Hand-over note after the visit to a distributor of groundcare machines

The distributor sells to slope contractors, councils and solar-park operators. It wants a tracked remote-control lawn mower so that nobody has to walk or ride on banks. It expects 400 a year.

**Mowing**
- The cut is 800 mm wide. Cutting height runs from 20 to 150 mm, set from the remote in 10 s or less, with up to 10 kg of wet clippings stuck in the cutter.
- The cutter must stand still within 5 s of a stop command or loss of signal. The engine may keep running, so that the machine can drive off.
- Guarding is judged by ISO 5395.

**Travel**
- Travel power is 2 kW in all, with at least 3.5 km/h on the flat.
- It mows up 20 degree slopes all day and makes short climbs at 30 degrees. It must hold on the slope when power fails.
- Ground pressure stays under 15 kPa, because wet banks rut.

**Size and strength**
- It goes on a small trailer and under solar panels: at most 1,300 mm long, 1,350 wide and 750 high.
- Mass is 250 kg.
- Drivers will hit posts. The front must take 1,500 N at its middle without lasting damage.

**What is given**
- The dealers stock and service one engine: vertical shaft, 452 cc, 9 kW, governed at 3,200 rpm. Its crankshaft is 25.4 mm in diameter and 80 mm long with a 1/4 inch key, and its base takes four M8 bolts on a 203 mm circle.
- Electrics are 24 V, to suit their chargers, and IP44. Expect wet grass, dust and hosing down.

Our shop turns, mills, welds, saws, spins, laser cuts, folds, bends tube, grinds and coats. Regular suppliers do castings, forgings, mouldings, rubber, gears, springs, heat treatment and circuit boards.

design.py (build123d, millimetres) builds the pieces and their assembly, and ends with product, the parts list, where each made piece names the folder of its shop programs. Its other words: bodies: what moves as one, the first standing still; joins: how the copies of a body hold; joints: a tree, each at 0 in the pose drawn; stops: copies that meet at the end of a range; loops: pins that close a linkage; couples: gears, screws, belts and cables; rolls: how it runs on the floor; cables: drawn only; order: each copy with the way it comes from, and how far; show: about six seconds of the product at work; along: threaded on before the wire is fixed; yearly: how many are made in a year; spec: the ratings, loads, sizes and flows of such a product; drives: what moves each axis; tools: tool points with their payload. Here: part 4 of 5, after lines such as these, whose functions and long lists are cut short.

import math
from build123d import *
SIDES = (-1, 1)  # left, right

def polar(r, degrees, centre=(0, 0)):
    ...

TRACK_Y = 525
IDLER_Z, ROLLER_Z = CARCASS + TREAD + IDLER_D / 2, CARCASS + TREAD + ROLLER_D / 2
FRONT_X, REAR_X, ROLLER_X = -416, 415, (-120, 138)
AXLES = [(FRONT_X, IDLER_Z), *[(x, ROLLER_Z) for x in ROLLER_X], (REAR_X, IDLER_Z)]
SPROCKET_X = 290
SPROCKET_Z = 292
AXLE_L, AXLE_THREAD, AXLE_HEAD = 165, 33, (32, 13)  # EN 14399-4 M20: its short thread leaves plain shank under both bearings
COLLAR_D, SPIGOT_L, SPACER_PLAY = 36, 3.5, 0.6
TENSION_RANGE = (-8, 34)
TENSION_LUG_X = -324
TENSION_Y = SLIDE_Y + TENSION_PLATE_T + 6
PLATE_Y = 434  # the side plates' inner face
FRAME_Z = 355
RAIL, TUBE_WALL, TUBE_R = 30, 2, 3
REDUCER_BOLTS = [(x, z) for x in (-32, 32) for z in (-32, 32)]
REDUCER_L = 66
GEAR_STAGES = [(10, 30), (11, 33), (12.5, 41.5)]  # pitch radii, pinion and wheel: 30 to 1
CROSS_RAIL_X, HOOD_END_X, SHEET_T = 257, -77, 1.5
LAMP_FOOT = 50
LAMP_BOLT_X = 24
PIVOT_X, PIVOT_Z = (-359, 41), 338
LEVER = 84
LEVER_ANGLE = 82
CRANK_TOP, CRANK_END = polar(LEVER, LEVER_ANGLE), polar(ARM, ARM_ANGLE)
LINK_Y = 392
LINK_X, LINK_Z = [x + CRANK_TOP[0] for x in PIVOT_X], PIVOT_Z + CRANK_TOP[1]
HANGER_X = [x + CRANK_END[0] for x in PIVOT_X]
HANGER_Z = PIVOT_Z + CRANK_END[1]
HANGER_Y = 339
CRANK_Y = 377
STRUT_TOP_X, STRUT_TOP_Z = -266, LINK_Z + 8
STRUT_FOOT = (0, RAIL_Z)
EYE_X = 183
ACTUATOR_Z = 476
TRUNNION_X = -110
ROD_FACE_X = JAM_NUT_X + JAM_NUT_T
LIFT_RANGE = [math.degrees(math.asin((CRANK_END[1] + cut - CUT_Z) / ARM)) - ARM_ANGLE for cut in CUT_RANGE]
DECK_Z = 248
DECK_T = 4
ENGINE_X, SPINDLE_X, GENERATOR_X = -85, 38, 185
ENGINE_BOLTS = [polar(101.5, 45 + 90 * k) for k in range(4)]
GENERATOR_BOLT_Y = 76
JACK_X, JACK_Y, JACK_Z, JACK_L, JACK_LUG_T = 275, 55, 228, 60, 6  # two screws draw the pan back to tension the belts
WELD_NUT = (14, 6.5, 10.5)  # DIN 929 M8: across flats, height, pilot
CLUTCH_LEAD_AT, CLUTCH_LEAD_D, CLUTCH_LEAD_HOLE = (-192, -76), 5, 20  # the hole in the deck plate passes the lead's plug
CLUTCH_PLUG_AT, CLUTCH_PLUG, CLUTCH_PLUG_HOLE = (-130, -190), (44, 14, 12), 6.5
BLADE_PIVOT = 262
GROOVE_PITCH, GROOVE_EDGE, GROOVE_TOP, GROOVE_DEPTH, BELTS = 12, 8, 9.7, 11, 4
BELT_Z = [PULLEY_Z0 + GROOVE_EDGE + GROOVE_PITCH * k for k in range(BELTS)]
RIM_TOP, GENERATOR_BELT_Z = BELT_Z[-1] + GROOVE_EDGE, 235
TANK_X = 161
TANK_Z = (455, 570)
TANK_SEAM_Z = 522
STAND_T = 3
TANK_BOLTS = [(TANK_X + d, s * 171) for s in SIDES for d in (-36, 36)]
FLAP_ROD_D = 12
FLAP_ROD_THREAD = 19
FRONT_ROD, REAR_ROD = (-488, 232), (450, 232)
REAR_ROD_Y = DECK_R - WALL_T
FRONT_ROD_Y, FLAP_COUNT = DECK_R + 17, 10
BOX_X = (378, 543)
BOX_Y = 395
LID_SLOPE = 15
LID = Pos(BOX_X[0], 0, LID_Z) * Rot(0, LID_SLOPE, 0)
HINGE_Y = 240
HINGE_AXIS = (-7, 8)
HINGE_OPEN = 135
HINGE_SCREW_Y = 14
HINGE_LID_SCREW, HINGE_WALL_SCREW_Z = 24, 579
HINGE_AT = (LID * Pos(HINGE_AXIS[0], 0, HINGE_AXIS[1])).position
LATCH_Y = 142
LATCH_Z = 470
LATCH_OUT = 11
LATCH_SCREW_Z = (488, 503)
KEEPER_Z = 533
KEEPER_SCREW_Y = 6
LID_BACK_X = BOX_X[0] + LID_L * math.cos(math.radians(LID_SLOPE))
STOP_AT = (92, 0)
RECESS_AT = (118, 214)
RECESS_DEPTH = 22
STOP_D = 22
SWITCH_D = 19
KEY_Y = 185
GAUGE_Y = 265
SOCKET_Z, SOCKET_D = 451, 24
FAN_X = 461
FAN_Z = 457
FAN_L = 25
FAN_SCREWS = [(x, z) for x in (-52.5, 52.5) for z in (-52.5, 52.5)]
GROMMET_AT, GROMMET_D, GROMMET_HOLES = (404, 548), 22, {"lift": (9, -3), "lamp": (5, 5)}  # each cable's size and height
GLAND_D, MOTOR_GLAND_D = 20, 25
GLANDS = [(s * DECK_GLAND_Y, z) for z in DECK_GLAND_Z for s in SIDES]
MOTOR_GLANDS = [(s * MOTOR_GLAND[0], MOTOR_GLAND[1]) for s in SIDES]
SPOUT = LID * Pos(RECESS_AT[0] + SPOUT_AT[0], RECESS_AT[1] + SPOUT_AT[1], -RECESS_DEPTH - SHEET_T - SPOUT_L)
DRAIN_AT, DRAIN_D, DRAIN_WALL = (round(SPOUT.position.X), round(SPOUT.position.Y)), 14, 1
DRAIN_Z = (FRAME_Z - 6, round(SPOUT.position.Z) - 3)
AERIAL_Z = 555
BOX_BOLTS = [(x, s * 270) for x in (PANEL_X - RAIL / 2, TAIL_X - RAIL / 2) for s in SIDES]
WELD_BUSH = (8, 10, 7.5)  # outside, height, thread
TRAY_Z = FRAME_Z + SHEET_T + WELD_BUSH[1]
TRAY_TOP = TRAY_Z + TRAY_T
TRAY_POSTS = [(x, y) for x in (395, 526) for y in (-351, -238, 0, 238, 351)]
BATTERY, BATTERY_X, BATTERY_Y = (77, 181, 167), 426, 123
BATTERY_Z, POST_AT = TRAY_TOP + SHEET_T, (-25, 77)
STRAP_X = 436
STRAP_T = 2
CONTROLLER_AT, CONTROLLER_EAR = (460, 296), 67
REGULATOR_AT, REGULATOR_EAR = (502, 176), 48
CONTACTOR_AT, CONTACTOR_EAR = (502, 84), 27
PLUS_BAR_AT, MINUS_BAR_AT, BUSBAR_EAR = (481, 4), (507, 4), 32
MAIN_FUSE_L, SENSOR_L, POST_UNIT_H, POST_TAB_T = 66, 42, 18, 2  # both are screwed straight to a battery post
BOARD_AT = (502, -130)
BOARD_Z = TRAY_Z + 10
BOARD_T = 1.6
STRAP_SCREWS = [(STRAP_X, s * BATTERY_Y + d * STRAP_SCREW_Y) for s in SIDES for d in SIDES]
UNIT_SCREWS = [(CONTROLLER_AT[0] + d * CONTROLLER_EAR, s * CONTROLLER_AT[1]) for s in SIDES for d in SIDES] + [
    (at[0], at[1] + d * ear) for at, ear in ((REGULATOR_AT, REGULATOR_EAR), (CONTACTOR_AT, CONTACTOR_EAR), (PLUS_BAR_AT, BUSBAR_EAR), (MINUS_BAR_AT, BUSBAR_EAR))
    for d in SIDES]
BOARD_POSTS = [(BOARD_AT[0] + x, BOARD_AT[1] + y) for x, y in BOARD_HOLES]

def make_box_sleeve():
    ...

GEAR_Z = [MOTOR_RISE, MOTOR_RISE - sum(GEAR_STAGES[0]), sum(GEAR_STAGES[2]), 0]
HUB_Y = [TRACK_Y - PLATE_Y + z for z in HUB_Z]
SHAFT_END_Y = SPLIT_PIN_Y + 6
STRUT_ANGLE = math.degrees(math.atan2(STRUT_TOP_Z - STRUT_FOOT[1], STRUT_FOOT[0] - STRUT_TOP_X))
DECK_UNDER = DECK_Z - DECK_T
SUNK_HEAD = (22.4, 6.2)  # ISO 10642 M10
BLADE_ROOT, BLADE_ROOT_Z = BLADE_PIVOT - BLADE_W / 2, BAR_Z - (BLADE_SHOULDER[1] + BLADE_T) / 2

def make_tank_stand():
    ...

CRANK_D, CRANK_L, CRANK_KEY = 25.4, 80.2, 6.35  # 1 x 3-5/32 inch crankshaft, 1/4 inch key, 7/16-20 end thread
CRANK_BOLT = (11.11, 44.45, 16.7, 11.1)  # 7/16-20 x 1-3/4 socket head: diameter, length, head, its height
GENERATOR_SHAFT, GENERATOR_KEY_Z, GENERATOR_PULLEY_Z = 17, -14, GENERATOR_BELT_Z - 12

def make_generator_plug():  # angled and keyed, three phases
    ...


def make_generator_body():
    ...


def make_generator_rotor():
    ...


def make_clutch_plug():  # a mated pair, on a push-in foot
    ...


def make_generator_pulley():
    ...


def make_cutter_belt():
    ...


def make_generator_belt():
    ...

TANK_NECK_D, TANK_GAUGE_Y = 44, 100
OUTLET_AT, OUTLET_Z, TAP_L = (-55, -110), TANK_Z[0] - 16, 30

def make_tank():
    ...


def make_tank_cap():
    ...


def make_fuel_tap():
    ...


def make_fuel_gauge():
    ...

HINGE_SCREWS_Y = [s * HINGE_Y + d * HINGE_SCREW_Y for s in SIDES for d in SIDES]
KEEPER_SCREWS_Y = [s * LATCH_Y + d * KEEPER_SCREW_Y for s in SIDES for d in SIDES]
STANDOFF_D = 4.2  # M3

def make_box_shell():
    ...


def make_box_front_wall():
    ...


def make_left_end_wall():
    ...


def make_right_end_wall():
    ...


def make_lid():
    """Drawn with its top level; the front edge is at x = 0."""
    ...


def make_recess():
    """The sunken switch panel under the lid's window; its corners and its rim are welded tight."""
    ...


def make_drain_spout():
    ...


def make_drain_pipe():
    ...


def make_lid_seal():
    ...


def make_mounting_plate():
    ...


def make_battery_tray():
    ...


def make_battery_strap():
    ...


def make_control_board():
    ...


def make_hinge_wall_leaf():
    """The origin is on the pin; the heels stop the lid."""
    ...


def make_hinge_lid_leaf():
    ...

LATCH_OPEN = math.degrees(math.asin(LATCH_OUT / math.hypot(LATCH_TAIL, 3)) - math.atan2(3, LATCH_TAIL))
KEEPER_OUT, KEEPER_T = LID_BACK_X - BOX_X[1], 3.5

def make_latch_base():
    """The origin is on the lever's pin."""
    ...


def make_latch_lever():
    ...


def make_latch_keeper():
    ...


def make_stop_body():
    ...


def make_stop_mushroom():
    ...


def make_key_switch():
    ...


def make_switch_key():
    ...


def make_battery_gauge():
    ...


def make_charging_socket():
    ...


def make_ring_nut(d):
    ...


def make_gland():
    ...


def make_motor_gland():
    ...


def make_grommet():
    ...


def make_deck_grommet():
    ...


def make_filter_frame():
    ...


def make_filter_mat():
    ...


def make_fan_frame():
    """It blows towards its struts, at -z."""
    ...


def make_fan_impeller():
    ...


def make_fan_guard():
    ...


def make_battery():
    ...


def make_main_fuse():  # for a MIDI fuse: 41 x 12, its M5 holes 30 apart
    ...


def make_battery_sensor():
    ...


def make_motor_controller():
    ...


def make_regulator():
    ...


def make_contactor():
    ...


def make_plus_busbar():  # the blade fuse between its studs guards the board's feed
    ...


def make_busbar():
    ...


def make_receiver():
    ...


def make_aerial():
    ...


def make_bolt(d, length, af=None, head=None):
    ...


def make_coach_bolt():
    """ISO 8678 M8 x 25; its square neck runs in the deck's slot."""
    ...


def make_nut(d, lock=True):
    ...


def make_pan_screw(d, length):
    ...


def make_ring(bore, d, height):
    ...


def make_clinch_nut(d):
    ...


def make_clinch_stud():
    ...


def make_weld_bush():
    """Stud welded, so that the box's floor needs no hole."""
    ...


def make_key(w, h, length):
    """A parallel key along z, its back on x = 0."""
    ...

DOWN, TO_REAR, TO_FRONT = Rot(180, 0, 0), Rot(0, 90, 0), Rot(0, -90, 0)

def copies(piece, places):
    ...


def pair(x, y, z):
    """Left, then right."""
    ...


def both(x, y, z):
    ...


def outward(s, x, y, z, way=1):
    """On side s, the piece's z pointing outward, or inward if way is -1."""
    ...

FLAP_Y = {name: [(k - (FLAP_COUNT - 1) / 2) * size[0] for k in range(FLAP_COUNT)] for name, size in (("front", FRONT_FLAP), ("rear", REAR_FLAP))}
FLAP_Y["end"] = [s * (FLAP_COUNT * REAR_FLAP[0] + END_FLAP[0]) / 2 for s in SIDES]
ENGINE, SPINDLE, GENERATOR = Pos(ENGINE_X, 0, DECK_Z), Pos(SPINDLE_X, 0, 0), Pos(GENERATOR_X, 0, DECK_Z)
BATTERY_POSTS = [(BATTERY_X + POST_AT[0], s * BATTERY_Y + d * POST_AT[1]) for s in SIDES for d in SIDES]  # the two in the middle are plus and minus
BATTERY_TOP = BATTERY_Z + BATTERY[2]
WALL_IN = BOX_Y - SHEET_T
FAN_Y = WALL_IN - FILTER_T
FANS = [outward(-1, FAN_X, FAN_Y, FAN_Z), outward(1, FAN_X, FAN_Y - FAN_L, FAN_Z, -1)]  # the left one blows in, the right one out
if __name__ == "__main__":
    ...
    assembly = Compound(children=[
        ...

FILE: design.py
        Pos(*CLUTCH_LEAD_AT, DECK_Z - DECK_T / 2) * Rot(90, 0, 0) * make_deck_grommet(),  # Deck grommet-1
        Pos(*CLUTCH_PLUG_AT, DECK_Z) * make_clutch_plug(),  # Clutch plug-1
        GENERATOR * make_generator_body(),  # Generator body-1
        GENERATOR * make_generator_rotor(),  # Generator rotor-1
        GENERATOR * make_generator_plug(),  # Generator plug-1
        *copies(make_coach_bolt(), [Pos(GENERATOR_X, s * GENERATOR_BOLT_Y, DECK_UNDER) * DOWN for s in SIDES]),  # Generator bolt
        *copies(make_nut(8), pair(GENERATOR_X, GENERATOR_BOLT_Y, DECK_Z + 10)),  # Generator nut
        GENERATOR * Pos(GENERATOR_SHAFT / 2 - 3, 0, GENERATOR_KEY_Z) * make_key(5, 5, 14),  # Generator key-1
        Pos(GENERATOR_X, 0, 0) * make_generator_pulley(),  # Generator pulley-1
        Pos(GENERATOR_X, 0, GENERATOR_PULLEY_Z) * DOWN * make_ring(8.4, 23, 4),  # Generator washer-1
        Pos(GENERATOR_X, 0, GENERATOR_PULLEY_Z - 4) * DOWN * make_bolt(8, 20),  # Generator pulley bolt-1
        *copies(make_cutter_belt(), [Pos(0, 0, z) for z in BELT_Z]),  # Cutter belt
        Pos(0, 0, GENERATOR_BELT_Z) * make_generator_belt(),  # Generator belt-1
        *copies(make_tank_stand(), both(TANK_X, 0, 0)),  # Tank stand
        Pos(TANK_X, 0, 0) * make_tank(),  # Tank-1
        Pos(TANK_X, 0, TANK_Z[1] + 7) * make_tank_cap(),  # Tank cap-1
        Pos(TANK_X + OUTLET_AT[0], OUTLET_AT[1], OUTLET_Z) * make_fuel_tap(),  # Fuel tap-1
        Pos(TANK_X, TANK_GAUGE_Y, TANK_Z[1] + 4) * make_fuel_gauge(),  # Fuel gauge-1
        *copies(make_bolt(8, 20), [Pos(x, y, DECK_UNDER) * DOWN for x, y in TANK_BOLTS] + [Pos(x, y, TANK_SEAM_Z + 2) for x, y in TANK_BOLTS]),  # Tank bolt
        *copies(make_nut(8), [Pos(x, y, DECK_Z + STAND_T) for x, y in TANK_BOLTS] + [Pos(x, y, TANK_SEAM_Z - STAND_T) * DOWN for x, y in TANK_BOLTS]),  # Tank nut
        # Electrical box
        Pos(0, 0, 0) * make_box_shell(),  # Box shell-1
        Pos(0, 0, 0) * make_box_front_wall(),  # Box front wall-1
        Pos(0, SHEET_T / 2 - BOX_Y, 0) * make_left_end_wall(),  # Left end wall-1
        Pos(0, BOX_Y - SHEET_T / 2, 0) * make_right_end_wall(),  # Right end wall-1
        Pos(*DRAIN_AT, DRAIN_Z[0]) * make_drain_pipe(),  # Drain pipe-1
        *copies(make_clinch_stud(), [Pos(x, y, FRAME_Z + SHEET_T) * DOWN for x, y in BOX_BOLTS]),  # Box stud
        *copies(make_box_sleeve(), [Pos(x, y, FRAME_Z - RAIL + TUBE_WALL) for x, y in BOX_BOLTS]),  # Box sleeve
        *copies(make_nut(6), [Pos(x, y, FRAME_Z - RAIL) * DOWN for x, y in BOX_BOLTS]),  # Box nut
        *copies(make_weld_bush(), [Pos(x, y, FRAME_Z + SHEET_T) for x, y in TRAY_POSTS]),  # Plate standoff
        Pos(0, 0, TRAY_Z) * make_mounting_plate(),  # Mounting plate-1
        *copies(make_clinch_nut(5), [Pos(x, y, TRAY_Z) * DOWN for x, y in STRAP_SCREWS + UNIT_SCREWS]),  # Plate nut
        *copies(make_pan_screw(5, 8), [Pos(x, y, TRAY_TOP) for x, y in TRAY_POSTS]),  # Plate screw
        *copies(make_battery_tray(), pair(BATTERY_X, BATTERY_Y, TRAY_TOP)),  # Battery tray
        *copies(make_battery(), pair(BATTERY_X, BATTERY_Y, BATTERY_Z)),  # Battery
        *copies(make_battery_strap(), pair(STRAP_X, BATTERY_Y, BATTERY_Z)),  # Battery strap
        *copies(make_pan_screw(5, 10), [Pos(x, y, BATTERY_Z + STRAP_T) for x, y in STRAP_SCREWS]),  # Strap screw
        Pos(*BATTERY_POSTS[1], BATTERY_TOP) * Rot(0, 0, 180) * make_main_fuse(),  # Main fuse-1
        Pos(*BATTERY_POSTS[2], BATTERY_TOP) * make_battery_sensor(),  # Battery sensor-1
        *copies(make_pan_screw(5, 10), [Pos(x, y, BATTERY_TOP + POST_TAB_T * (abs(y) < BATTERY_Y)) for x, y in BATTERY_POSTS]),  # Terminal screw
        *copies(make_motor_controller(), [at * Rot(0, 0, 90) for at in pair(*CONTROLLER_AT, TRAY_TOP)]),  # Motor controller
        Pos(*REGULATOR_AT, TRAY_TOP) * make_regulator(),  # Regulator-1
        Pos(*CONTACTOR_AT, TRAY_TOP) * make_contactor(),  # Contactor-1
        Pos(*PLUS_BAR_AT, TRAY_TOP) * make_plus_busbar(),  # Plus busbar-1
        Pos(*MINUS_BAR_AT, TRAY_TOP) * make_busbar(),  # Busbar-1
        *copies(make_pan_screw(5, 10), [Pos(x, y, TRAY_TOP + 3) for x, y in UNIT_SCREWS]),  # Unit screw
        *copies(make_ring(3, STANDOFF_D, BOARD_Z - TRAY_Z), [Pos(x, y, TRAY_Z) for x, y in BOARD_POSTS]),  # Board standoff
        Pos(*BOARD_AT, BOARD_Z) * make_control_board(),  # Control board-1
        *copies(make_pan_screw(3, 6), [Pos(x, y, BOARD_Z + BOARD_T) for x, y in BOARD_POSTS]),  # Board screw
        Pos(BOX_X[0] + SHEET_T, 0, AERIAL_Z) * make_receiver(),  # Receiver-1
        Pos(BOX_X[0], 0, AERIAL_Z) * make_aerial(),  # Aerial-1
        *copies(make_gland(), [Pos(BOX_X[0], y, z) * TO_FRONT for y, z in GLANDS]),  # Gland
        *copies(make_ring_nut(GLAND_D), [Pos(BOX_X[0] + SHEET_T, y, z) * TO_REAR for y, z in GLANDS]),  # Gland nut
        *copies(make_motor_gland(), [Pos(BOX_X[0], y, z) * TO_FRONT for y, z in MOTOR_GLANDS]),  # Motor gland
        *copies(make_ring_nut(MOTOR_GLAND_D), [Pos(BOX_X[0] + SHEET_T, y, z) * TO_REAR for y, z in MOTOR_GLANDS]),  # Motor gland nut
        *copies(make_grommet(), pair(GROMMET_AT[0], BOX_Y - SHEET_T / 2, GROMMET_AT[1])),  # Grommet
        Pos(BOX_X[1], 0, SOCKET_Z) * make_charging_socket(),  # Charging socket-1
        Pos(BOX_X[1] - SHEET_T, 0, SOCKET_Z) * TO_FRONT * make_ring_nut(SOCKET_D),  # Socket nut-1
        *copies(make_filter_frame(), [outward(s, FAN_X, WALL_IN, FAN_Z) for s in SIDES]),  # Filter frame
        *copies(make_filter_mat(), [outward(s, FAN_X, WALL_IN, FAN_Z) for s in SIDES]),  # Filter mat
        *copies(make_fan_frame(), FANS),  # Fan frame
        *copies(make_fan_impeller(), FANS),  # Fan impeller
        outward(1, FAN_X, BOX_Y, FAN_Z) * make_fan_guard(),  # Fan guard-1
        *copies(make_pan_screw(4, 40), [outward(s, FAN_X + x, BOX_Y + 0.8 * (s + 1), FAN_Z + z) for s in SIDES for x, z in FAN_SCREWS]),  # Fan screw
        *copies(make_nut(4), [outward(s, FAN_X + x, FAN_Y - FAN_L, FAN_Z + z, -1) for s in SIDES for x, z in FAN_SCREWS]),  # Fan nut
        *copies(make_latch_base(), pair(BOX_X[1] + LATCH_OUT, LATCH_Y, LATCH_Z)),  # Latch base
        *copies(make_latch_lever(), pair(BOX_X[1] + LATCH_OUT, LATCH_Y, LATCH_Z)),  # Latch lever
        *copies(make_pan_screw(4, 6), [Pos(BOX_X[1] - SHEET_T, s * LATCH_Y, z) * TO_FRONT for s in SIDES for z in LATCH_SCREW_Z]),  # Latch screw
        *copies(make_hinge_wall_leaf(), pair(HINGE_AT.X, HINGE_Y, HINGE_AT.Z)),  # Hinge wall leaf
        *copies(make_clinch_nut(5), [Pos(BOX_X[0] + SHEET_T, y, HINGE_WALL_SCREW_Z) * TO_REAR for y in HINGE_SCREWS_Y]),  # Hinge nut
        *copies(make_pan_screw(5, 12), [Pos(BOX_X[0] - 6, y, HINGE_WALL_SCREW_Z) * TO_FRONT for y in HINGE_SCREWS_Y]),  # Hinge wall screw
        # Lid
        LID * make_lid(),  # Lid-1
        LID * Pos(*RECESS_AT, 0) * make_recess(),  # Recess-1
        SPOUT * make_drain_spout(),  # Drain spout-1
        LID * make_lid_seal(),  # Lid seal-1
        *copies(make_hinge_lid_leaf(), [LID * at for at in pair(HINGE_AXIS[0], HINGE_Y, HINGE_AXIS[1])]),  # Hinge lid leaf
        *copies(make_pan_screw(5, 8), [LID * Pos(HINGE_LID_SCREW, y, -SHEET_T) * DOWN for y in HINGE_SCREWS_Y]),  # Hinge lid screw
        *copies(make_latch_keeper(), pair(LID_BACK_X, LATCH_Y, KEEPER_Z)),  # Latch keeper
        *copies(make_pan_screw(3, 5), [Pos(LID_BACK_X - SHEET_T, y, KEEPER_Z - 2) * TO_FRONT for y in KEEPER_SCREWS_Y]),  # Keeper screw
        LID * Pos(*STOP_AT, 0) * make_stop_body(),  # Stop body-1
        LID * Pos(*STOP_AT, 0) * make_stop_mushroom(),  # Stop mushroom-1
        LID * Pos(*STOP_AT, -SHEET_T) * DOWN * make_ring_nut(STOP_D),  # Stop nut-1
        LID * Pos(RECESS_AT[0], KEY_Y, -RECESS_DEPTH) * make_key_switch(),  # Key switch-1
        LID * Pos(RECESS_AT[0], KEY_Y, -RECESS_DEPTH) * make_switch_key(),  # Switch key-1
        LID * Pos(RECESS_AT[0], KEY_Y, -RECESS_DEPTH - SHEET_T) * DOWN * make_ring_nut(SWITCH_D),  # Key switch nut-1
        LID * Pos(RECESS_AT[0], GAUGE_Y, -RECESS_DEPTH) * make_battery_gauge(),  # Battery gauge-1
    ])


# ================================================================ Product
def run(name, count, group=0):
    """The group-th run of count copies; with the left side first, group 1 is the right side."""
    return [f"{name}-{group * count + k + 1}" for k in range(count)]


def one(names, k=0):
    """The k-th copy of each of the pieces named."""
    return [f"{name}-{k + 1}" for name in names.split(", ")]


def made(name, material, finish, **more):
    return {name: {"folder": name.lower().replace(" ", "_"), "material": material, "finish": finish, **more}}


def unit(name, finish, material, grams, threads=()):
    return {"bought": name, "finish": finish, "material": material, "grams": grams, **({"threads": list(threads)} if threads else {})}


def thread(d, pitch, start, end, male=False):
    return {"male": male, "d": d, "pitch": pitch, "from": list(start), "to": list(end)}


def joined(how, first, others):
    return [[first, other, how] for other in others]


def put(names, way=None, travel=None, **more):
    return {"put": names, **({"from": list(way), "travel": travel} if way else {}), **more}


def group(name, *steps):
    return {"group": name, "steps": list(steps)}


def hinge(name, on, at, axis=(0, 1, 0), **more):
    return {"name": name, "type": "hinge", "on": on, "moves": name, "at": list(at), "axis": list(axis), **more}


STEEL, SHEET_STEEL, BLACK, ZINC = "mild steel S235", "steel DC01", "#0c0c0d paint", "zinc steel"
YELLOW_ZINC = "brass"
PITCH = {6: 1, 8: 1.25, 10: 1.5, 12: 1.75}
UP, BELOW, AHEAD, BEHIND = (0, 0, 1), (0, 0, -1), (-1, 0, 0), (1, 0, 0)
LID_UP = (math.sin(math.radians(LID_SLOPE)), 0, math.cos(math.radians(LID_SLOPE)))
LID_DOWN = tuple(-v for v in LID_UP)
GEARMOTOR = "brushless motor 24 V 1000 W 3000 rpm with Hall sensors, spring-applied brake and 30:1 spur gearbox, with plug"
PETROL_ENGINE = "vertical-shaft petrol engine 452 cc 9 kW with 1 x 3-5/32 inch shaft, 24 V starter and solenoid, choke servo, fuel pump, silencer and loom plug"
CLUTCH = "electromagnetic PTO clutch-brake 24 V 48 W, clutch 70 N m, power-off brake 8 N m, bore 25.4, reverse mount, pulley SPZ 90 x 4, with lead"
ACTUATOR = "linear actuator 24 V 3 A 1500 N, stroke 80, closed 186, self-locking lead screw, limit switches, plug-in lead"
DYNAMO, STRUT, TANK = "permanent-magnet generator 28 V 1500 W, with plug", "gas spring 300 N, stroke 100", "steel fuel tank 5.5 l with vented cap, gauge, strainer and tap"
STOP_BUTTON, LATCH, BUTT_HINGE = "emergency stop switch 22 mm, latching, 1 NC, 10 A, IP67", "toggle latch with keeper", f"butt hinge 50 with {HINGE_OPEN} degree stop"
LAMP, COOLING_FAN = "round LED work lamp 24 V 9 W IP67", "fan 120 x 25 with brushless motor, 24 V 3 W"
KEY_SWITCH, FILTER = "key switch 19 mm, 24 V 15 A, IP67", "fan filter 120 with open-cell mat"

pieces = {}
for name in ("Side plate, Side rail, Rail sleeve, Rear stub, Front cross tube, Box cross tube, Tail cross tube, Motor plate, Actuator post, Actuator lug, Beam spacer, Track beam, "
             "Fork rib, Gusset, Tall gusset, Corner post, Lift stop, Tension lug, Bumper lug, Hoop, Cross rail, Lamp tab, Crank, Crank boss, Lift link, Trunnion lug, "
             "Deck plate, Deck wall, Skid, Flap bracket, Jack lug, Hanger, Belt pan, Pan end, Pan cover, Cable guide, Tank stand, Drain pipe, Drain spout").split(", "):
    pieces |= made(name, STEEL, BLACK)
for name in "Bumper, Bumper arm, Blade boss, Blade bar".split(", "):
    pieces |= made(name, "structural steel S355", BLACK)
for name in "Rear panel, Hood, Front flap, Rear flap, End flap, Box shell, Box front wall, Left end wall, Right end wall, Lid, Recess".split(", "):
    pieces |= made(name, SHEET_STEEL, BLACK)
for name in "Idler dish, Roller dish, Battery tray".split(", "):
    pieces |= made(name, SHEET_STEEL, ZINC)

for name in "Wheel hub, Bearing spacer, Axle sleeve, Idler spacer, Slide sleeve, Roller spacer, Strut spacer, Spindle spacer, Pulley spacer, Arm sleeve, Box sleeve, Battery strap".split(", "):
    pieces |= made(name, STEEL, ZINC)
for name in "Pivot pin, Link pin, Spindle washer".split(", "):  # from bar that comes quenched and tempered, 30 HRC
    pieces |= made(name, "alloy steel 42CrMo4", ZINC)
for name, half, d in (("Front flap rod", FRONT_ROD_Y, 12), ("Rear flap rod", REAR_ROD_Y, 8)):
    pieces |= made(name, "steel C45", ZINC,
            threads=[thread(d, PITCH[d], (0, s * half, 0), (0, s * (half - FLAP_ROD_THREAD), 0), d == FLAP_ROD_D) for s in SIDES])
pieces |= made("Tension plate", STEEL, YELLOW_ZINC) | made("Tension screw", STEEL, YELLOW_ZINC) | made("Push rod", "steel C45", ZINC) | made("Trunnion",
    "steel C45", ZINC)
pieces |= made("Sprocket", "steel C45", BLACK) | made("Sprocket hub", "steel C45", ZINC) | made("Float spring", "spring steel", ZINC)
pieces |= made("Spindle housing", STEEL, ZINC) | made("Spindle", "steel C45", "blackened steel") | made("Blade", "alloy steel 42CrMo4", BLACK)
pieces |= made("Spindle pulley", "steel C45", "blackened steel") | made("Mounting plate", SHEET_STEEL, ZINC) | made("Control board", "FR4", "green")
pieces |= made("Clutch cup", SHEET_STEEL, BLACK) | made("Clutch stay", STEEL, BLACK) | made("Outlet guard", STEEL, BLACK) | made("Front guard", STEEL, BLACK)
# Bolts are class 8.8 unless their entry says otherwise, and each has a lock nut or a locking patch; the pan head screws go in with medium thread locker
# The lock nuts on the pivots of actuators and struts, and on the front flap rod, are run up only as far as the play allows
for size, names in {
    "ISO4017 M8x20": "Tank bolt", "ISO4017 M8x60": "Strut bolt", "ISO4017 M8x65": "Strut foot bolt",
    "ISO4017 M10x35": "Sprocket bolt", "ISO4017 M10x45": "Bumper bolt, Actuator bolt", "ISO10511 M4": "Fan nut", "ISO7040 M6": "Box nut",
    "ISO7040 M8": "Strut nut, Generator nut, Tank nut", "ISO7040 M10": "Bumper nut, Sprocket nut, Actuator nut",
    "ISO7040 M12": "Push rod nut, Flap rod nut, Blade nut", "ISO4035 M12": "Jam nut", "ISO7040 M20": "Axle nut", "ISO4032 M8": "Strut stud nut",
    "ISO4032 M12": "Tension nut",
    "ISO7089 M8": "Pan washer", "ISO7089 M10": "Bumper washer", "ISO7089 M12": "Spring washer", "ISO7089 M20": "Axle washer", "DIN6799 10": "Pivot clip, Link clip",
    "ISO7045 M3x5": "Keeper screw", "ISO7045 M3x6": "Board screw", "ISO7045 M4x6": "Latch screw", "ISO7045 M4x40": "Fan screw",
    "ISO7045 M5x8": "Hinge lid screw, Plate screw",
    "ISO7045 M5x10": "Strap screw, Unit screw, Terminal screw", "ISO7045 M5x12": "Hinge wall screw",
    "CLINCH M5": "Hinge nut, Plate nut", "CLINCH M6": "Cover nut", "STUD M6x40": "Box stud", "STANDOFF M3x10": "Board standoff",
}.items():
    pieces |= {name: {"bought": size} for name in names.split(", ")}
for name in ("Sprocket bolt", "Tension nut", "Bumper bolt", "Actuator nut"):
    pieces[name]["finish"] = YELLOW_ZINC
for d, length, grams, names in ((6, 12, 5, "Cover bolt"), (8, 16, 11, "Lamp bolt, Housing bolt, Flap rod bolt"),
                                (8, 20, 13, "Engine bolt, Generator pulley bolt, Pan bolt"), (8, JACK_L, 26, "Jack screw"), (10, 20, 22, "Reducer bolt")):
    for name in names.split(", "):
        pieces[name] = unit(f"hexagon bolt ISO 4017 M{d} x {length}, 8.8, with locking patch", ZINC, "steel", grams,
                [thread(d, PITCH[d], (0, 0, 0), (0, 0, -length), True)])
for name in ("Roller axle bolt", "Rear axle bolt", "Front axle bolt"):
    pieces[name] = unit(f"hexagon bolt EN 14399-4 M20 x {AXLE_L}, 10.9", ZINC, "steel", 490, [thread(20, 2.5, (0, 0, AXLE_THREAD - AXLE_L), (0, 0, -AXLE_L), True)])
for name in ("Pan nut", "Jack nut"):
    pieces[name] = unit("hexagon weld nut DIN 929 M8", BLACK, "mild steel S235", 6, [thread(8, 1.25, (0, 0, -0.9), (0, 0, WELD_NUT[1]))])
for name, size, grams in (("Wheel bearing", "6204-2RS, 20 x 47 x 14", 106), ("Spindle bearing", "6205-2RS, 25 x 52 x 15", 128)):
    pieces |= {f"{name} {ring}": unit(f"sealed ball bearing {size}", "steel", "steel", round(share * grams))
            for ring, share in (("outer", 0.7), ("inner", 0.3))}
pieces |= {
    "Generator bolt": unit("coach bolt ISO 8678 M8 x 25, 8.8", ZINC, "steel", 15, [thread(8, 1.25, (0, 0, -3), (0, 0, -25), True)]),
    "Spindle bolt": unit("countersunk socket screw ISO 10642 M10 x 25, 10.9, with locking patch", ZINC, "steel", 20,
        [thread(10, 1.5, (0, 0, -SUNK_HEAD[1]), (0, 0, -25), True)]),
    "Blade bolt": unit("mower blade bolt M12 x 25 with shoulder 18 x 4.5, 10.9", ZINC, "steel", 58, [thread(12, 1.75, (0, 0, -8), (0, 0, -25), True)]),
    "Track": unit("rubber track 150 x 70 x 34 links, on steel cords, with forged steel cores", "#3a3a3c rubber", "rubber", 11500),
    "Reducer case": unit(GEARMOTOR, BLACK, "aluminium", 2300, [thread(10, 1.5, (x, 0, z), (x, -12.5, z)) for x, z in REDUCER_BOLTS]),
    "Reducer bearing": unit(GEARMOTOR, "steel", "steel", 80), "Reducer seal": unit(GEARMOTOR, "black rubber", "rubber NBR", 12),
    "First layshaft": unit(GEARMOTOR, "steel", "steel", 230), "Second layshaft": unit(GEARMOTOR, "steel", "steel", 400),
    "Output shaft": unit(GEARMOTOR, "steel", "steel", 1300, [thread(16, 2, (0, SHAFT_END_Y, 0), (0, HUB_Y[1], 0), True)]),
    "Motor housing": unit(GEARMOTOR, "aluminium", "aluminium", 1200), "Motor stator": unit(GEARMOTOR, "copper", "copper", 2600),
    "Motor rotor": unit(GEARMOTOR, "steel", "steel", 1400), "Motor brake": unit(GEARMOTOR, BLACK, "steel", 700),
    "Motor plug": unit(GEARMOTOR, "black plastic", "PA6", 50), "Actuator plug": unit(ACTUATOR, "chrome", "zinc", 10),
    "Generator plug": unit(DYNAMO, "black plastic", "PA6", 35), "Engine plug": unit(PETROL_ENGINE, "black plastic", "PA6", 25),
    "Start solenoid": unit(PETROL_ENGINE, ZINC, "steel", 300),
    "Hub key": unit("parallel key DIN 6885 A 8 x 7 x 45", "steel", "steel", 19), "Blade key": unit("parallel key DIN 6885 B 8 x 7 x 16", "steel", "steel", 7),
    "Spindle key": unit("parallel key DIN 6885 B 8 x 7 x 20", "steel", "steel", 9),
    "Crankshaft key": unit("parallel key 1/4 x 1/4 x 64", "steel", "steel", 20),
    "Generator key": unit("parallel key DIN 6885 A 5 x 5 x 14", "steel", "steel", 3),
    "Castle nut": unit("castle nut DIN 935 M16", YELLOW_ZINC, "steel", 38, [thread(16, 2, (0, 0, 0), (0, 0, 13))]),
    "Split pin": unit("split pin ISO 1234 4 x 32", ZINC, "steel", 3) | {"set": True},
    "Bush": unit("wrapped plain bush, PTFE-lined bronze, 12 x 14 x 15", "bronze", "bronze", 5),
    "Actuator case": unit(ACTUATOR, "aluminium", "aluminium", 1050),
    "Actuator rod": unit(ACTUATOR, "chrome", "stainless steel", 250, [thread(12, 1.75, (ROD_FACE_X - EYE_X, 0, 0), (ROD_FACE_X - EYE_X + 24, 0, 0))]),
    "Strut cylinder": unit(STRUT, BLACK, "steel", 130), "Strut rod": unit(STRUT, "blackened steel", "steel", 70),
    "Hub washer": unit("thick washer DIN 7349, 17 x 40 x 6", ZINC, "steel", 48),
    "Generator washer": unit("hardened washer DIN 6340, 8.4 x 23 x 4", ZINC, "steel", 11),
    "Crankcase": unit(PETROL_ENGINE, "aluminium", "aluminium", 14500, [thread(8, 1.25, (x, y, 0), (x, y, 20)) for x, y in ENGINE_BOLTS]),
    "Crankshaft": unit(PETROL_ENGINE, "blackened steel", "steel", 9000, [thread(11.11, 1.27, (0, 0, -CRANK_L), (0, 0, 30 - CRANK_L))]),
    "Engine cowl": unit(PETROL_ENGINE, "#222326 plastic", "PP", 900), "Intake ring": unit(PETROL_ENGINE, "#e03a22 plastic", "PP", 200),
    "Intake screen": unit(PETROL_ENGINE, "#303236 plastic", "PP", 80), "Silencer": unit(PETROL_ENGINE, "#1a1a1a paint", "steel", 2200),
    "Air filter": unit(PETROL_ENGINE, "black plastic", "PP", 900), "Starter": unit(PETROL_ENGINE, BLACK, "steel", 1700),
    "Fuel pump": unit(PETROL_ENGINE, "black plastic", "acetal (POM)", 70), "Fuel tap": unit(TANK, "zinc", "zinc", 40),
    "Crankshaft bolt": unit("socket head cap screw 7/16-20 x 1-3/4, alloy steel, with locking patch", ZINC, "steel", 48,
        [thread(CRANK_BOLT[0], 1.27, (0, 0, 35 - CRANK_BOLT[1]), (0, 0, -CRANK_BOLT[1]), True)]),
    "Generator body": unit(DYNAMO, "#2a2a2c paint", "aluminium", 3000),
    "Generator rotor": unit(DYNAMO, "steel", "steel", 2000,
        [thread(8, 1.25, (0, 0, GENERATOR_PULLEY_Z + 1 - DECK_Z), (0, 0, GENERATOR_PULLEY_Z + 21 - DECK_Z))]),
    "Engine pulley": unit(CLUTCH, "blackened steel", "steel", 1800), "Clutch rotor": unit(CLUTCH, ZINC, "steel", 1200),
    "Clutch field": unit(CLUTCH, ZINC, "steel", 1200),
    "Clutch plug": unit("two-way keyed connector pair 10 A IP67, with push-in foot", "black plastic", "PA6", 10),
    "Deck grommet": unit("slit cable grommet 20 x 5", "black rubber", "rubber NBR", 3),
    "Generator drive pulley": unit("V-belt pulley SPZ 80 x 1, bore 25.4", "blackened steel", "cast iron", 550),
    "Generator pulley": unit("V-belt pulley SPZ 63 x 1, bore 17", "blackened steel", "cast iron", 400),
    "Cutter belt": unit("cogged V-belt XPZ 587", "black rubber", "rubber", 38), "Generator belt": unit("cogged V-belt XPZ 762", "black rubber", "rubber", 50),
    "Tank": unit(TANK, "#d8141e paint", "steel", 1900, [thread(TANK_NECK_D, 3, (0, 0, TANK_Z[1] + 18), (0, 0, TANK_Z[1] + 6), True)]),
    "Tank cap": unit(TANK, "black plastic", "PA6", 50, [thread(TANK_NECK_D, 3, (0, 0, 0), (0, 0, 11))]), "Fuel gauge": unit(TANK, "black plastic", "PA6", 30),
    "Lamp body": unit(LAMP, BLACK, "aluminium", 240, [thread(8, 1.25, (LAMP_BOLT_X, 0, -LAMP_FOOT), (LAMP_BOLT_X, 0, 16 - LAMP_FOOT))]),
    "Lamp lens": unit(LAMP, "clear", "PC", 18), "Lamp reflector": unit(LAMP, "chrome", "PC", 20),
    "Battery": unit("sealed lead battery 12 V 20 Ah", "#2b2b2e plastic", "ABS", 6000,
        [thread(5, 0.8, *[(POST_AT[0], s * POST_AT[1], BATTERY[2] - z) for z in (0, 11)]) for s in SIDES]),
    "Motor controller": unit("brushless motor controller 24 V 100 A with Hall input and brake output", "aluminium", "aluminium", 750),
    "Regulator": unit("rectifier and charge regulator 60 A, float 27.6 V, battery current held to 6 A, temperature compensated", "aluminium", "aluminium", 400),
    "Battery sensor": unit("battery current and temperature sensor 200 A for an M5 post", "black plastic", "PBT-GF30", 35),
    "Contactor": unit("DC contactor 200 A, coil 24 V 4 W", "black plastic", "PBT-GF30", 350),
    "Main fuse": unit("battery post fuse holder with MIDI fuse 125 A 32 V", "#b01818 plastic", "PBT-GF30", 45),
    "Plus busbar": unit("plus busbar 150 A, two M8 studs and one outlet with a blade fuse 10 A", "#b01818 plastic", "PBT-GF30", 70),
    "Busbar": unit("minus busbar 150 A, two M8 studs", "black plastic", "PBT-GF30", 50),
    "Receiver": unit("radio receiver 2.4 GHz, 6 channels, 5 V 0.3 W, with SMA bulkhead", "black plastic", "ABS", 20,
        [thread(6.35, 0.7, (-10, 0, 0), (0, 0, 0), True)]),
    "Aerial": unit("stub aerial 2.4 GHz, SMA", "black plastic", "ABS", 8, [thread(6.35, 0.7, (0, 0, 0), (-10, 0, 0))]),
    "Gland": unit("cable gland M20 x 1.5 IP68, for 7 to 13 mm", "black plastic", "PA6", 10, [thread(GLAND_D, 1.5, (0, 0, 0), (0, 0, -8), True)]),
    "Gland nut": unit("gland lock nut M20 x 1.5", "black plastic", "PA6", 3, [thread(GLAND_D, 1.5, (0, 0, 0), (0, 0, 5))]),
    "Motor gland": unit("conduit gland M25 x 1.5 IP68, for 13 to 18 mm", "black plastic", "PA6", 16, [thread(MOTOR_GLAND_D, 1.5, (0, 0, 0), (0, 0, -8), True)]),
    "Motor gland nut": unit("gland lock nut M25 x 1.5", "black plastic", "PA6", 4, [thread(MOTOR_GLAND_D, 1.5, (0, 0, 0), (0, 0, 5))]),
    "Lamp plug": unit("two-way keyed connector pair 6 A with self-adhesive pad", "white plastic", "PA6", 6),
    "Grommet": unit("membrane cable grommet 22", "black rubber", "rubber EPDM", 3),
    "Guide grommet": unit("slit cable grommet 16 x 10", "black rubber", "rubber EPDM", 2),
    "Plate standoff": unit("tapped weld stud ISO 13918 IT, M5, 8 x 10", BLACK, "mild steel S235", 3,
        [thread(5, 0.8, (0, 0, WELD_BUSH[1]), (0, 0, WELD_BUSH[1] - WELD_BUSH[2]))]),
    "Cable clip": unit("self-adhesive cable clip 5", "black plastic", "PA6", 1),
    "Bumper plug": unit("ribbed insert for square tube 25 x 25 x 2", "black plastic", "PP", 4),
    "Filter frame": unit(FILTER, "black plastic", "PP", 10), "Filter mat": unit(FILTER, "black rubber", "foam", 1),
    "Charging socket": unit("charging socket 24 V 10 A with cap", "#ff9a14 plastic", "PA6", 25, [thread(SOCKET_D, 1.5, (0, 0, 0), (-12, 0, 0), True)]),
    "Socket nut": unit("lock nut M24 x 1.5", "black plastic", "PA6", 3, [thread(SOCKET_D, 1.5, (0, 0, 0), (0, 0, 5))]),
    "Fan frame": unit(COOLING_FAN, "black plastic", "PBT-GF30", 100), "Fan impeller": unit(COOLING_FAN, "black plastic", "PBT-GF30", 50),
    "Fan guard": unit("wire fan guard 120", "chrome", "steel", 35),
    "Latch base": unit(LATCH, "stainless steel", "stainless steel", 20,
        [thread(4, 0.7, (-LATCH_OUT, 0, z - LATCH_Z), (5 - LATCH_OUT, 0, z - LATCH_Z)) for z in LATCH_SCREW_Z]),
    "Latch lever": unit(LATCH, "stainless steel", "stainless steel", 22),
    "Latch keeper": unit("keeper for a toggle latch", "stainless steel", "stainless steel", 8,
        [thread(3, 0.5, (0, s * KEEPER_SCREW_Y, -2), (KEEPER_T, s * KEEPER_SCREW_Y, -2)) for s in SIDES]),
    "Hinge wall leaf": unit(BUTT_HINGE, "#26282b paint", "zinc", 70),
    "Hinge lid leaf": unit(BUTT_HINGE, "#26282b paint", "zinc", 80,
                           [thread(5, 0.8, *[(HINGE_LID_SCREW - HINGE_AXIS[0], s * HINGE_SCREW_Y, z - HINGE_AXIS[1]) for z in (0, 7.3)]) for s in SIDES]),
    "Lid seal": unit("self-adhesive EPDM foam tape 9 x 6", "black rubber", "foam", 15),
    "Stop body": unit(STOP_BUTTON, "#f2d71c plastic", "PA6", 50, [thread(STOP_D, 1, (0, 0, 0), (0, 0, -16), True)]),
    "Stop mushroom": unit(STOP_BUTTON, "#ee3b30 plastic", "PA6", 12),
    "Stop nut": unit("panel nut M22 x 1", "black plastic", "PA6", 3, [thread(STOP_D, 1, (0, 0, 0), (0, 0, 5))]),
    "Key switch": unit(KEY_SWITCH, "chrome", "zinc", 45, [thread(SWITCH_D, 1, (0, 0, 0), (0, 0, -14), True)]),
    "Switch key": unit(KEY_SWITCH, "chrome", "zinc", 15),
    "Key switch nut": unit("panel nut M19 x 1", ZINC, "steel", 8, [thread(SWITCH_D, 1, (0, 0, 0), (0, 0, 5))]),
    "Battery gauge": unit("battery gauge 24 V 0.3 W, snap-in with panel gasket, IP67", "#3d4f4a plastic", "ABS", 25),
}

bodies, joins, joints, loops, couples, drives, stops = {"frame": ["Side plate-1"]}, [], [], [], [], [], []
STROKE = [round(math.dist((EYE_X, ACTUATOR_Z), polar(LEVER, LEVER_ANGLE + turn, (TRUNNION_X - CRANK_TOP[0], ACTUATOR_Z - CRANK_TOP[1]))) - EYE_X + TRUNNION_X,
    1) for turn in LIFT_RANGE]
side_steps, gear_steps, lift_steps = [], [], []

for k, (s, side) in enumerate(zip(SIDES, ("left", "right"))):
    OUT, IN = (0, s, 0), (0, -s, 0)
    plate, rail, stub, arch, post, spacer, beam, hoop = one("Side plate, Side rail, Rear stub, Motor plate, Actuator post, Beam spacer, Track beam, Hoop", k)
    ribs, lugs, gussets, (corner_post, lift_stop) = run("Fork rib", 7, k), run("Tension lug", 2, k), one("Gusset, Tall gusset", k), one("Corner post, Lift stop", k)

    # The chassis is MIG welded, then powder coated as one
    joins += joined("weld", plate, [rail, stub, arch, spacer, "Rear panel-1", *one("Bumper lug", k), *gussets, corner_post])
    joins += joined("weld", post, [arch, *run("Actuator lug", 2, k)]) + joined("weld", beam, [spacer, *ribs, *lugs, *gussets])
    joins += joined("weld", hoop, [rail, stub, "Cross rail-1", "Hood-1", "Tail cross tube-1"]) + [[corner_post, "Rear panel-1", "weld"]]
    joins += [[rail, "Front cross tube-1", "weld"], [stub, "Box cross tube-1", "weld"], ["Hood-1", *one("Lamp tab", k), "weld"],
            ["Bumper-1", *one("Bumper arm", k), "weld"], ["Bumper-1", *one("Bumper plug", k), "press"]]
    joins += joined("weld", rail, [*one("Rail sleeve", k), lift_stop]) + joined("glue", hoop, run("Cable clip", 3, k) + one("Lamp plug", k))
    side_steps += [
        group(f"{side} beam", put([beam]), put(ribs[:3] + lugs[:1], IN, 40), put(ribs[3:] + lugs[1:], OUT, 40)),
        group(f"{side} side", put([plate]), put([rail, stub], IN, 50), put(one("Rail sleeve", k), IN, 40), put([lift_stop], UP, 30), put([arch], OUT, 50), put([post], IN, 80),
            put(run("Actuator lug", 2, k), AHEAD, 100),
              put([spacer, *one("Bumper lug", k)], OUT, 50), put([f"@{side} beam"], OUT, 100), put(gussets, OUT, 130), put([hoop], UP, 330))]

    # Wheels and the tensioner
    slider, tension_nuts = f"{side} tensioner", run("Tension nut", 4, k)
    tension_plates, tension_screws, sleeves = run("Tension plate", 2, k), run("Tension screw", 2, k), run("Slide sleeve", 2, k)
    tension_steps = [put(sleeves[:1], path=[[0, -s * 15, 0], [-100, 0, 0]]), put(sleeves[1:], OUT, 40)]
    bodies[slider] = [*one("Front axle bolt", k), f"Axle nut-{4 * k + 1}", f"Bearing spacer-{4 * k + 1}", *run("Wheel bearing inner", 2, 4 * k), *sleeves,
            *run("Idler spacer", 2, k), *tension_plates, *tension_screws]
    joints.append({"name": slider, "type": "slide", "on": "frame", "moves": slider, "at": [FRONT_X, s * TRACK_Y, IDLER_Z], "axis": [1, 0, 0],
            "range": list(TENSION_RANGE)})
    stops += [{"joint": slider, "at": at, "between": [sleeves[1], beam]} for at in TENSION_RANGE]
    for j, (d, where) in enumerate(zip(SIDES, ("inner", "outer"))):
        name = f"{side} {where} tension nuts"
        bodies[name] = tension_nuts[2 * j:2 * j + 2]
        joints.append(hinge(name, "frame", (TENSION_LUG_X, s * (TRACK_Y + d * TENSION_Y), IDLER_Z), (1, 0, 0)))
        couples += [{"follows": slider, "drive": name, "ratio": -1.75 / 360, "between": [tension_screws[j], nut]} if j else
                    {"follows": name, "drive": slider, "ratio": -360 / 1.75, "between": [nut, tension_screws[j]]} for nut in bodies[name]]
        joins.append([tension_plates[j], tension_screws[j], "weld"])
        tension_steps += [group(f"{side} {where} tension screw", put([tension_plates[j]]), put([tension_screws[j]], (0, s * d, 0), 30),
                put([tension_nuts[2 * j]], BEHIND, 90)),
                          put([f"@{side} {where} tension screw"], AHEAD, 200), put([tension_nuts[2 * j + 1]], BEHIND, 70)]
    for j, (wheel, (x, z)) in enumerate(zip(("front idler", "front roller", "rear roller", "rear idler"), AXLES)):
        name, w, kind = f"{side} {wheel}", 4 * k + j, wheel.split()[1].title()
        hub, dishes, axle = f"Wheel hub-{w + 1}", run(f"{kind} dish", 2, 2 * k + j // 2), 3 * k + j - 1
        outer, inner = run("Wheel bearing outer", 2, w), run("Wheel bearing inner", 2, w)
        bolt = one("Front axle bolt", k) if j == 0 else one("Rear axle bolt", k) if j == 3 else one("Roller axle bolt", 2 * k + j - 1)
        bodies[name] = [hub, *dishes, *outer]
        joints.append(hinge(name, "frame" if j else slider, (x, s * TRACK_Y, z)))
        couples.append({"follows": name, "drive": f"{side} sprocket", "between": [dishes[0], *one("Sprocket", k)], "belt": one("Track", k)[0]})
        joins += joined("weld", hub, dishes) + joined("press", hub, outer)
        gear_steps += [group(name, put([hub]), put(dishes[:1], IN, 40), put(dishes[1:], OUT, 40), put([outer[0], inner[0]], IN, 40),
                put(one("Bearing spacer", w), OUT, 100),
                             put([outer[1], inner[1]], OUT, 40),
                             *[put([spacer], way, 30) for spacer, way in zip(one("Roller spacer", axle) if j else run("Idler spacer", 2, k), (IN, OUT))]),
                       put([f"@{name}"], path=[*[[0, s * (SPIGOT_L + 0.75), 0]] * (j > 0), [0, 0, -150]]),
                       *([put(one("Axle sleeve", axle), OUT, 40)] if j else tension_steps), put(bolt, OUT, 190),
                       *([put(one("Axle washer", axle), IN, 40)] if j else []), put(one("Axle nut", w), IN, 40)]

    # Track drive
    drive = one("Reducer case, Reducer seal, First layshaft, Second layshaft, Output shaft, Motor housing, Motor plug, Motor stator, Motor rotor, Motor brake",
            k) + run("Reducer bearing", 2, k)
    bodies[f"{side} sprocket"] = one("Output shaft, Hub key, Sprocket hub, Sprocket, Hub washer, Castle nut, Split pin", k) + run("Sprocket bolt", 4,
            k) + run("Sprocket nut", 4, k)
    joints.append(hinge(f"{side} sprocket", "frame", (SPROCKET_X, s * TRACK_Y, SPROCKET_Z)))
    driver = (f"{side} sprocket", one("Output shaft", k)[0])
    for piece, z, (pinion, wheel) in zip(("Second layshaft", "First layshaft", "Motor rotor"), GEAR_Z[2::-1], GEAR_STAGES[::-1]):
        name = f"{side} {piece.lower()}"
        bodies[name] = one(piece, k)
        joints.append(hinge(name, "frame", (SPROCKET_X, s * (PLATE_Y - REDUCER_L / 2), SPROCKET_Z + z)))
        couples.append({"follows": name, "drive": driver[0], "ratio": -wheel / pinion, "between": [*one(piece, k), driver[1]], "unit": True})
        driver = (name, one(piece, k)[0])
    drives.append({"joint": f"{side} sprocket", "by": one("Motor stator, Motor rotor", k), "rated": 86, "peak": 170, "speed": 600, "brake": True})
    clock = math.radians(25 + 25 * s)
    gear_steps += [put(drive, path=[[0, -s * 160, 0], [-180, 0, 0], [0, 0, -600]]), put(run("Reducer bolt", 4, k), OUT, 180),
            put(one("Hub key", k), (math.cos(clock), 0, math.sin(clock)), 30),
                   group(f"{side} sprocket", put(one("Sprocket hub", k)), put(one("Sprocket", k), IN, 60), put(run("Sprocket bolt", 4, k), OUT, 50),
                       put(run("Sprocket nut", 4, k), IN, 40)),
                   put([f"@{side} sprocket"], OUT, 130), put(one("Hub washer", k), OUT, 70), put(one("Castle nut", k), OUT, 70),
                   put(one("Split pin", k), (math.cos(clock), 0, math.sin(clock)), 40)]

    # Lift
    link, pins, clips = f"{side} link", run("Link pin", 4, k), run("Link clip", 4, k)
    for j, end in enumerate(("front", "rear")):
        name, c = f"{side} {end} crank", 2 * k + j
        bosses, bushes = run("Crank boss", 3, c), run("Bush", 6, c)
        bodies[name] = [*one("Crank", c), *bosses, *bushes]
        joints.append(hinge(name, "frame", (PIVOT_X[j], s * CRANK_Y, PIVOT_Z), (0, -1, 0)))
        joins += joined("weld", one("Crank", c)[0], bosses) + [[bosses[b // 2], bush, "press"] for b, bush in enumerate(bushes)]
        if c:
            loops.append({"between": ["deck", name], "at": [HANGER_X[j], s * HANGER_Y, HANGER_Z], "axis": [0, 1, 0]})
        lift_steps += [group(name, put(one("Crank", c)), put(bosses, OUT, 60), put(bushes[::2], IN, 60), put(bushes[1::2], OUT, 60)),
                       put([f"@{name}"], path=[[0, 0, 60], *[[-120, 0, 0]] * j, [0, s * 300, 0]]), put(one("Pivot pin", c), OUT, 90),
                       put(one("Pivot clip", c), AHEAD, 25),
                       put([pins[2 + j]], path=[[0, -s * 52, 0], *[[60, 0, 0]] * (j == 0), [0, 0, 170], [0, s * 400, 0]]), put([clips[2 + j]], AHEAD, 25)]
    springs, washers = run("Float spring", 2, k), run("Spring washer", 4, k)
    strut_bolts, strut_nuts = one("Strut bolt, Strut foot bolt", k), run("Strut nut", 2, k)
    bodies[link] = [*one("Lift link", k), *run("Trunnion lug", 2, k), *pins[:2], *clips[:2], *run("Strut spacer", 2, k), strut_bolts[0], strut_nuts[0]]
    bodies[f"{side} actuator"], bodies[f"{side} strut"], bodies[f"{side} strut rod"] = one("Actuator case, Actuator plug", k), one("Strut cylinder", k), one("Strut rod", k)
    bodies[f"{side} lift"], bodies[f"{side} trunnion"] = one("Actuator rod, Push rod, Push rod nut, Jam nut", k) + springs + washers, one("Trunnion", k)
    bodies.setdefault("deck", ["Deck plate-1"]).extend(pins[2:] + clips[2:])
    joints += [hinge(link, f"{side} front crank", (LINK_X[0], s * LINK_Y, LINK_Z)), hinge(f"{side} actuator", "frame", (EYE_X, s * LINK_Y, ACTUATOR_Z)),
               hinge(f"{side} strut", "frame", (STRUT_FOOT[0], s * LINK_Y, STRUT_FOOT[1])),
               {"name": f"{side} lift", "type": "slide", "on": f"{side} actuator", "moves": f"{side} lift", "at": [ROD_FACE_X, s * LINK_Y, ACTUATOR_Z],
                   "axis": [-1, 0, 0], "range": STROKE},
               hinge(f"{side} trunnion", f"{side} lift", (TRUNNION_X, s * LINK_Y, ACTUATOR_Z), (1, 0, 0)),
               {"name": f"{side} strut rod", "type": "slide", "on": f"{side} strut", "moves": f"{side} strut rod", "at": [STRUT_TOP_X, s * LINK_Y, STRUT_TOP_Z],
                "axis": [-math.cos(math.radians(STRUT_ANGLE)), 0, math.sin(math.radians(STRUT_ANGLE))]}]
    loops += [{"between": [link, other], "at": [x, s * LINK_Y, z], "axis": [0, 1, 0]}
              for other, x, z in ((f"{side} rear crank", LINK_X[1], LINK_Z), (f"{side} trunnion", TRUNNION_X, ACTUATOR_Z),
                  (f"{side} strut rod", STRUT_TOP_X, STRUT_TOP_Z))]
    stops.append({"joint": f"{side} lift", "at": STROKE[0], "between": [*one("Lift link", k), lift_stop]})
    drives.append({"joint": f"{side} lift", "by": one("Actuator case, Actuator rod", k), "rated": 1500, "peak": 2000, "speed": 10, "brake": True})
    joins += joined("weld", one("Lift link", k)[0], run("Trunnion lug", 2, k))
    lift_steps += [
        put(strut_bolts[1:], OUT, 80), put(one("Strut stud nut", k), IN, 40),
        put(one("Strut cylinder, Strut rod", k), path=[[0, -s * 26, 0], [0, 0, 130], [0, s * 300, 0]]),
        put(strut_nuts[1:], IN, 30), put(run("Strut spacer", 2, k), UP, 40),
        group(f"{side} actuator", put(one("Actuator case, Actuator plug, Actuator rod", k)),
            group(f"{side} push rod", put(one("Push rod", k)), put(one("Jam nut", k), BEHIND, 30)), put([f"@{side} push rod"], AHEAD, 40),
            put(washers[3:], AHEAD, 140), put(springs[1:], AHEAD, 140), put(washers[2:3], AHEAD, 140)),
        group(link, put(one("Lift link", k)), put(run("Trunnion lug", 2, k), UP, 30), put(one("Trunnion", k), OUT, 60), put([f"@{side} actuator"], BEHIND, 280),
              put(washers[1:2], AHEAD, 100), put(springs[:1], AHEAD, 100), put(washers[:1], AHEAD, 100), put(one("Push rod nut", k), AHEAD, 40)),
        put([f"@{link}"], path=[[0, 0, 58], [0, s * 300, 0]]), put(pins[:2], OUT, 70), put(clips[:2], AHEAD, 25),
        put(strut_bolts[:1], OUT, 80), put(strut_nuts[:1], path=[[0, -s * 20, 0], [0, 0, 110], [0, s * 300, 0]]),
        put(one("Actuator bolt", k), path=[[0, -s * 60, 0], [0, 0, 250]]), put(one("Actuator nut", k), path=[[0, s * 14.5, 0], [0, 0, 70], [0, s * 200, 0]])]

    # Fans and latches
    bodies[f"{side} fan"], bodies[f"{side} latch"] = one("Fan impeller", k), one("Latch lever", k)
    joints += [hinge(f"{side} fan", "frame", (FAN_X, s * (FAN_Y - FAN_L / 2), FAN_Z)),
               hinge(f"{side} latch", "frame", (BOX_X[1] + LATCH_OUT, s * LATCH_Y, LATCH_Z), range=[0, LATCH_OPEN], holds_by=one("Latch lever, Latch base", k))]
    drives.append({"joint": f"{side} fan", "by": one("Fan frame, Fan impeller", k), "rated": 0.008, "peak": 0.012, "speed": 12000})
    joins += joined("weld", f"{side.title()} end wall-1", one("Box shell, Box front wall")) + [[*one("Grommet", k), f"{side.title()} end wall-1", "snap"]]

# Deck, cutter and what rides on them
ENGINE_PARTS = one("Crankcase, Engine cowl, Intake ring, Intake screen, Silencer, Air filter, Fuel pump, Starter, Start solenoid, Engine plug")
bodies["deck"] += ENGINE_PARTS + one("Belt pan, Pan cover, Jack lug, Front flap rod, Rear flap rod, Spindle housing, Generator body, Generator plug, Generator belt, "
                                     "Clutch field, Clutch stay, Clutch cup, Clutch plug, Deck grommet, Outlet guard, Front guard, Tank, Tank cap, Fuel tap, Fuel gauge")
for count, names in {2: "Deck wall, Skid, Flap bracket, Pan end, Jack nut, Jack screw, Cable guide, Flap rod nut, Flap rod bolt, Spindle bearing outer, "
                        "Generator bolt, Generator nut, Tank stand", 3: "Guide grommet", 4: "Hanger, Cover nut, Cover bolt, Housing bolt, Engine bolt, Cutter belt",
                     6: "Pan washer, Pan bolt, Pan nut", 8: "Tank bolt, Tank nut"}.items():
    bodies["deck"] += [copy for name in names.split(", ") for copy in run(name, count)]
bodies["crankshaft"] = one("Crankshaft, Crankshaft key, Generator drive pulley, Clutch rotor, Crankshaft bolt")
bodies["clutch pulley"] = one("Engine pulley")
bodies["generator"] = one("Generator rotor, Generator key, Generator pulley, Generator washer, Generator pulley bolt")
bodies["cutter"] = one("Spindle, Spindle spacer, Pulley spacer, Blade key, Spindle key, Blade boss, Blade bar, Spindle pulley") + [
    copy for name in ("Spindle bearing inner", "Blade bolt", "Blade nut", "Spindle washer", "Spindle bolt") for copy in run(name, 2)]
joints += [hinge("deck", "left front crank", (HANGER_X[0], -HANGER_Y, HANGER_Z)),
           *[hinge(name, "deck", (x, 0, DECK_Z), BELOW) for name, x in (("crankshaft", ENGINE_X), ("cutter", SPINDLE_X), ("generator", GENERATOR_X))],
           hinge("clutch pulley", "deck", (ENGINE_X, 0, sum(BELT_Z) / BELTS), BELOW)]
for k, s in enumerate(SIDES):
    bodies[f"blade {k + 1}"] = one("Blade", k)
    joints.append(hinge(f"blade {k + 1}", "cutter", (SPINDLE_X, s * BLADE_PIVOT, BLADE_ROOT_Z), UP, slack=True))
    joins += joined("weld", "Deck plate-1", one("Deck wall, Flap bracket", k)) + [[*one("Deck wall, Skid", k), "weld"], ["Pan end-2", *one("Jack nut", k), "weld"]]
couples += [{"follows": "clutch pulley", "drive": "crankshaft", "ratio": 1, "between": ["Engine pulley-1", "Clutch rotor-1"], "friction": True},
            {"follows": "cutter", "drive": "clutch pulley", "between": ["Spindle pulley-1", "Engine pulley-1"], "belt": "Cutter belt-1"},
            {"follows": "generator", "drive": "crankshaft", "between": ["Generator pulley-1", "Generator drive pulley-1"], "belt": "Generator belt-1"}]
drives.append({"joint": "crankshaft", "by": ["Crankcase-1", "Crankshaft-1"], "rated": 26, "peak": 29, "speed": 19200})
joins += joined("weld", "Deck plate-1", ["Jack lug-1", *run("Hanger", 4), *run("Cable guide", 2), *run("Pan nut", 6)]) + joined("weld", "Belt pan-1",
    run("Pan end", 2) + ["Clutch stay-1"]) + [["Blade boss-1", "Blade bar-1", "weld"], ["Pan cover-1", "Clutch cup-1", "weld"]]
joins += joined("weld", "Outlet guard-1", run("Deck wall", 2)) + joined("weld", "Front guard-1", run("Deck wall", 2)) + joined("snap", "Deck plate-1", one("Deck grommet, Clutch plug"))
joins += joined("press", "Spindle housing-1", run("Spindle bearing outer", 2)) + [["Rear panel-1", "Box cross tube-1", "weld"],
    ["Hood-1", "Front cross tube-1", "weld"]]
joins += joined("press", "Belt pan-1", run("Cover nut", 4)) + joined("snap", "Cable guide-1",
    run("Guide grommet", 2)) + [["Cable guide-2", "Guide grommet-3", "snap"]]
for row, rod in (("front", FRONT_ROD), ("rear", REAR_ROD), ("end", REAR_ROD)):
    for k, y in enumerate(FLAP_Y[row]):
        bodies[f"{row} flap {k + 1}"] = one(f"{row.title()} flap", k)
        joints.append(hinge(f"{row} flap {k + 1}", "deck", (rod[0], y, rod[1]), slack=True))

# Box and lid
bodies["lid"] = one("Lid, Recess, Drain spout, Lid seal, Stop body, Stop nut, Key switch, Key switch nut, Battery gauge") + run("Hinge lid leaf", 2) + run("Hinge lid screw",
    4) + run("Latch keeper", 2) + run("Keeper screw", 4)
joints.append(hinge("lid", "frame", HINGE_AT, (0, -1, 0), range=[0, HINGE_OPEN], after={"left latch": LATCH_OPEN, "right latch": LATCH_OPEN}))
bodies["stop button"], bodies["key"] = one("Stop mushroom"), one("Switch key")
joints += [{"name": "stop button", "type": "slide", "on": "lid", "moves": "stop button", "at": list((LID * Pos(*STOP_AT, 0)).position), "axis": list(LID_DOWN),
    "range": [0, 5], "holds_by": one("Stop mushroom, Stop body")},
           hinge("key", "lid", (LID * Pos(RECESS_AT[0], KEY_Y, -RECESS_DEPTH)).position, LID_DOWN, range=[0, 90], holds_by=one("Switch key, Key switch"))]
stops.append({"joint": "lid", "at": HINGE_OPEN, "between": ["Hinge lid leaf-1", "Hinge wall leaf-1"]})
joins += joined("press", "Box shell-1", run("Box stud", 4)) + joined("weld", "Box shell-1", run("Plate standoff", 10)) + joined("press", "Box front wall-1",
    run("Hinge nut", 4)) + joined("press", "Mounting plate-1", run("Board standoff", 6) + run("Plate nut", 16))
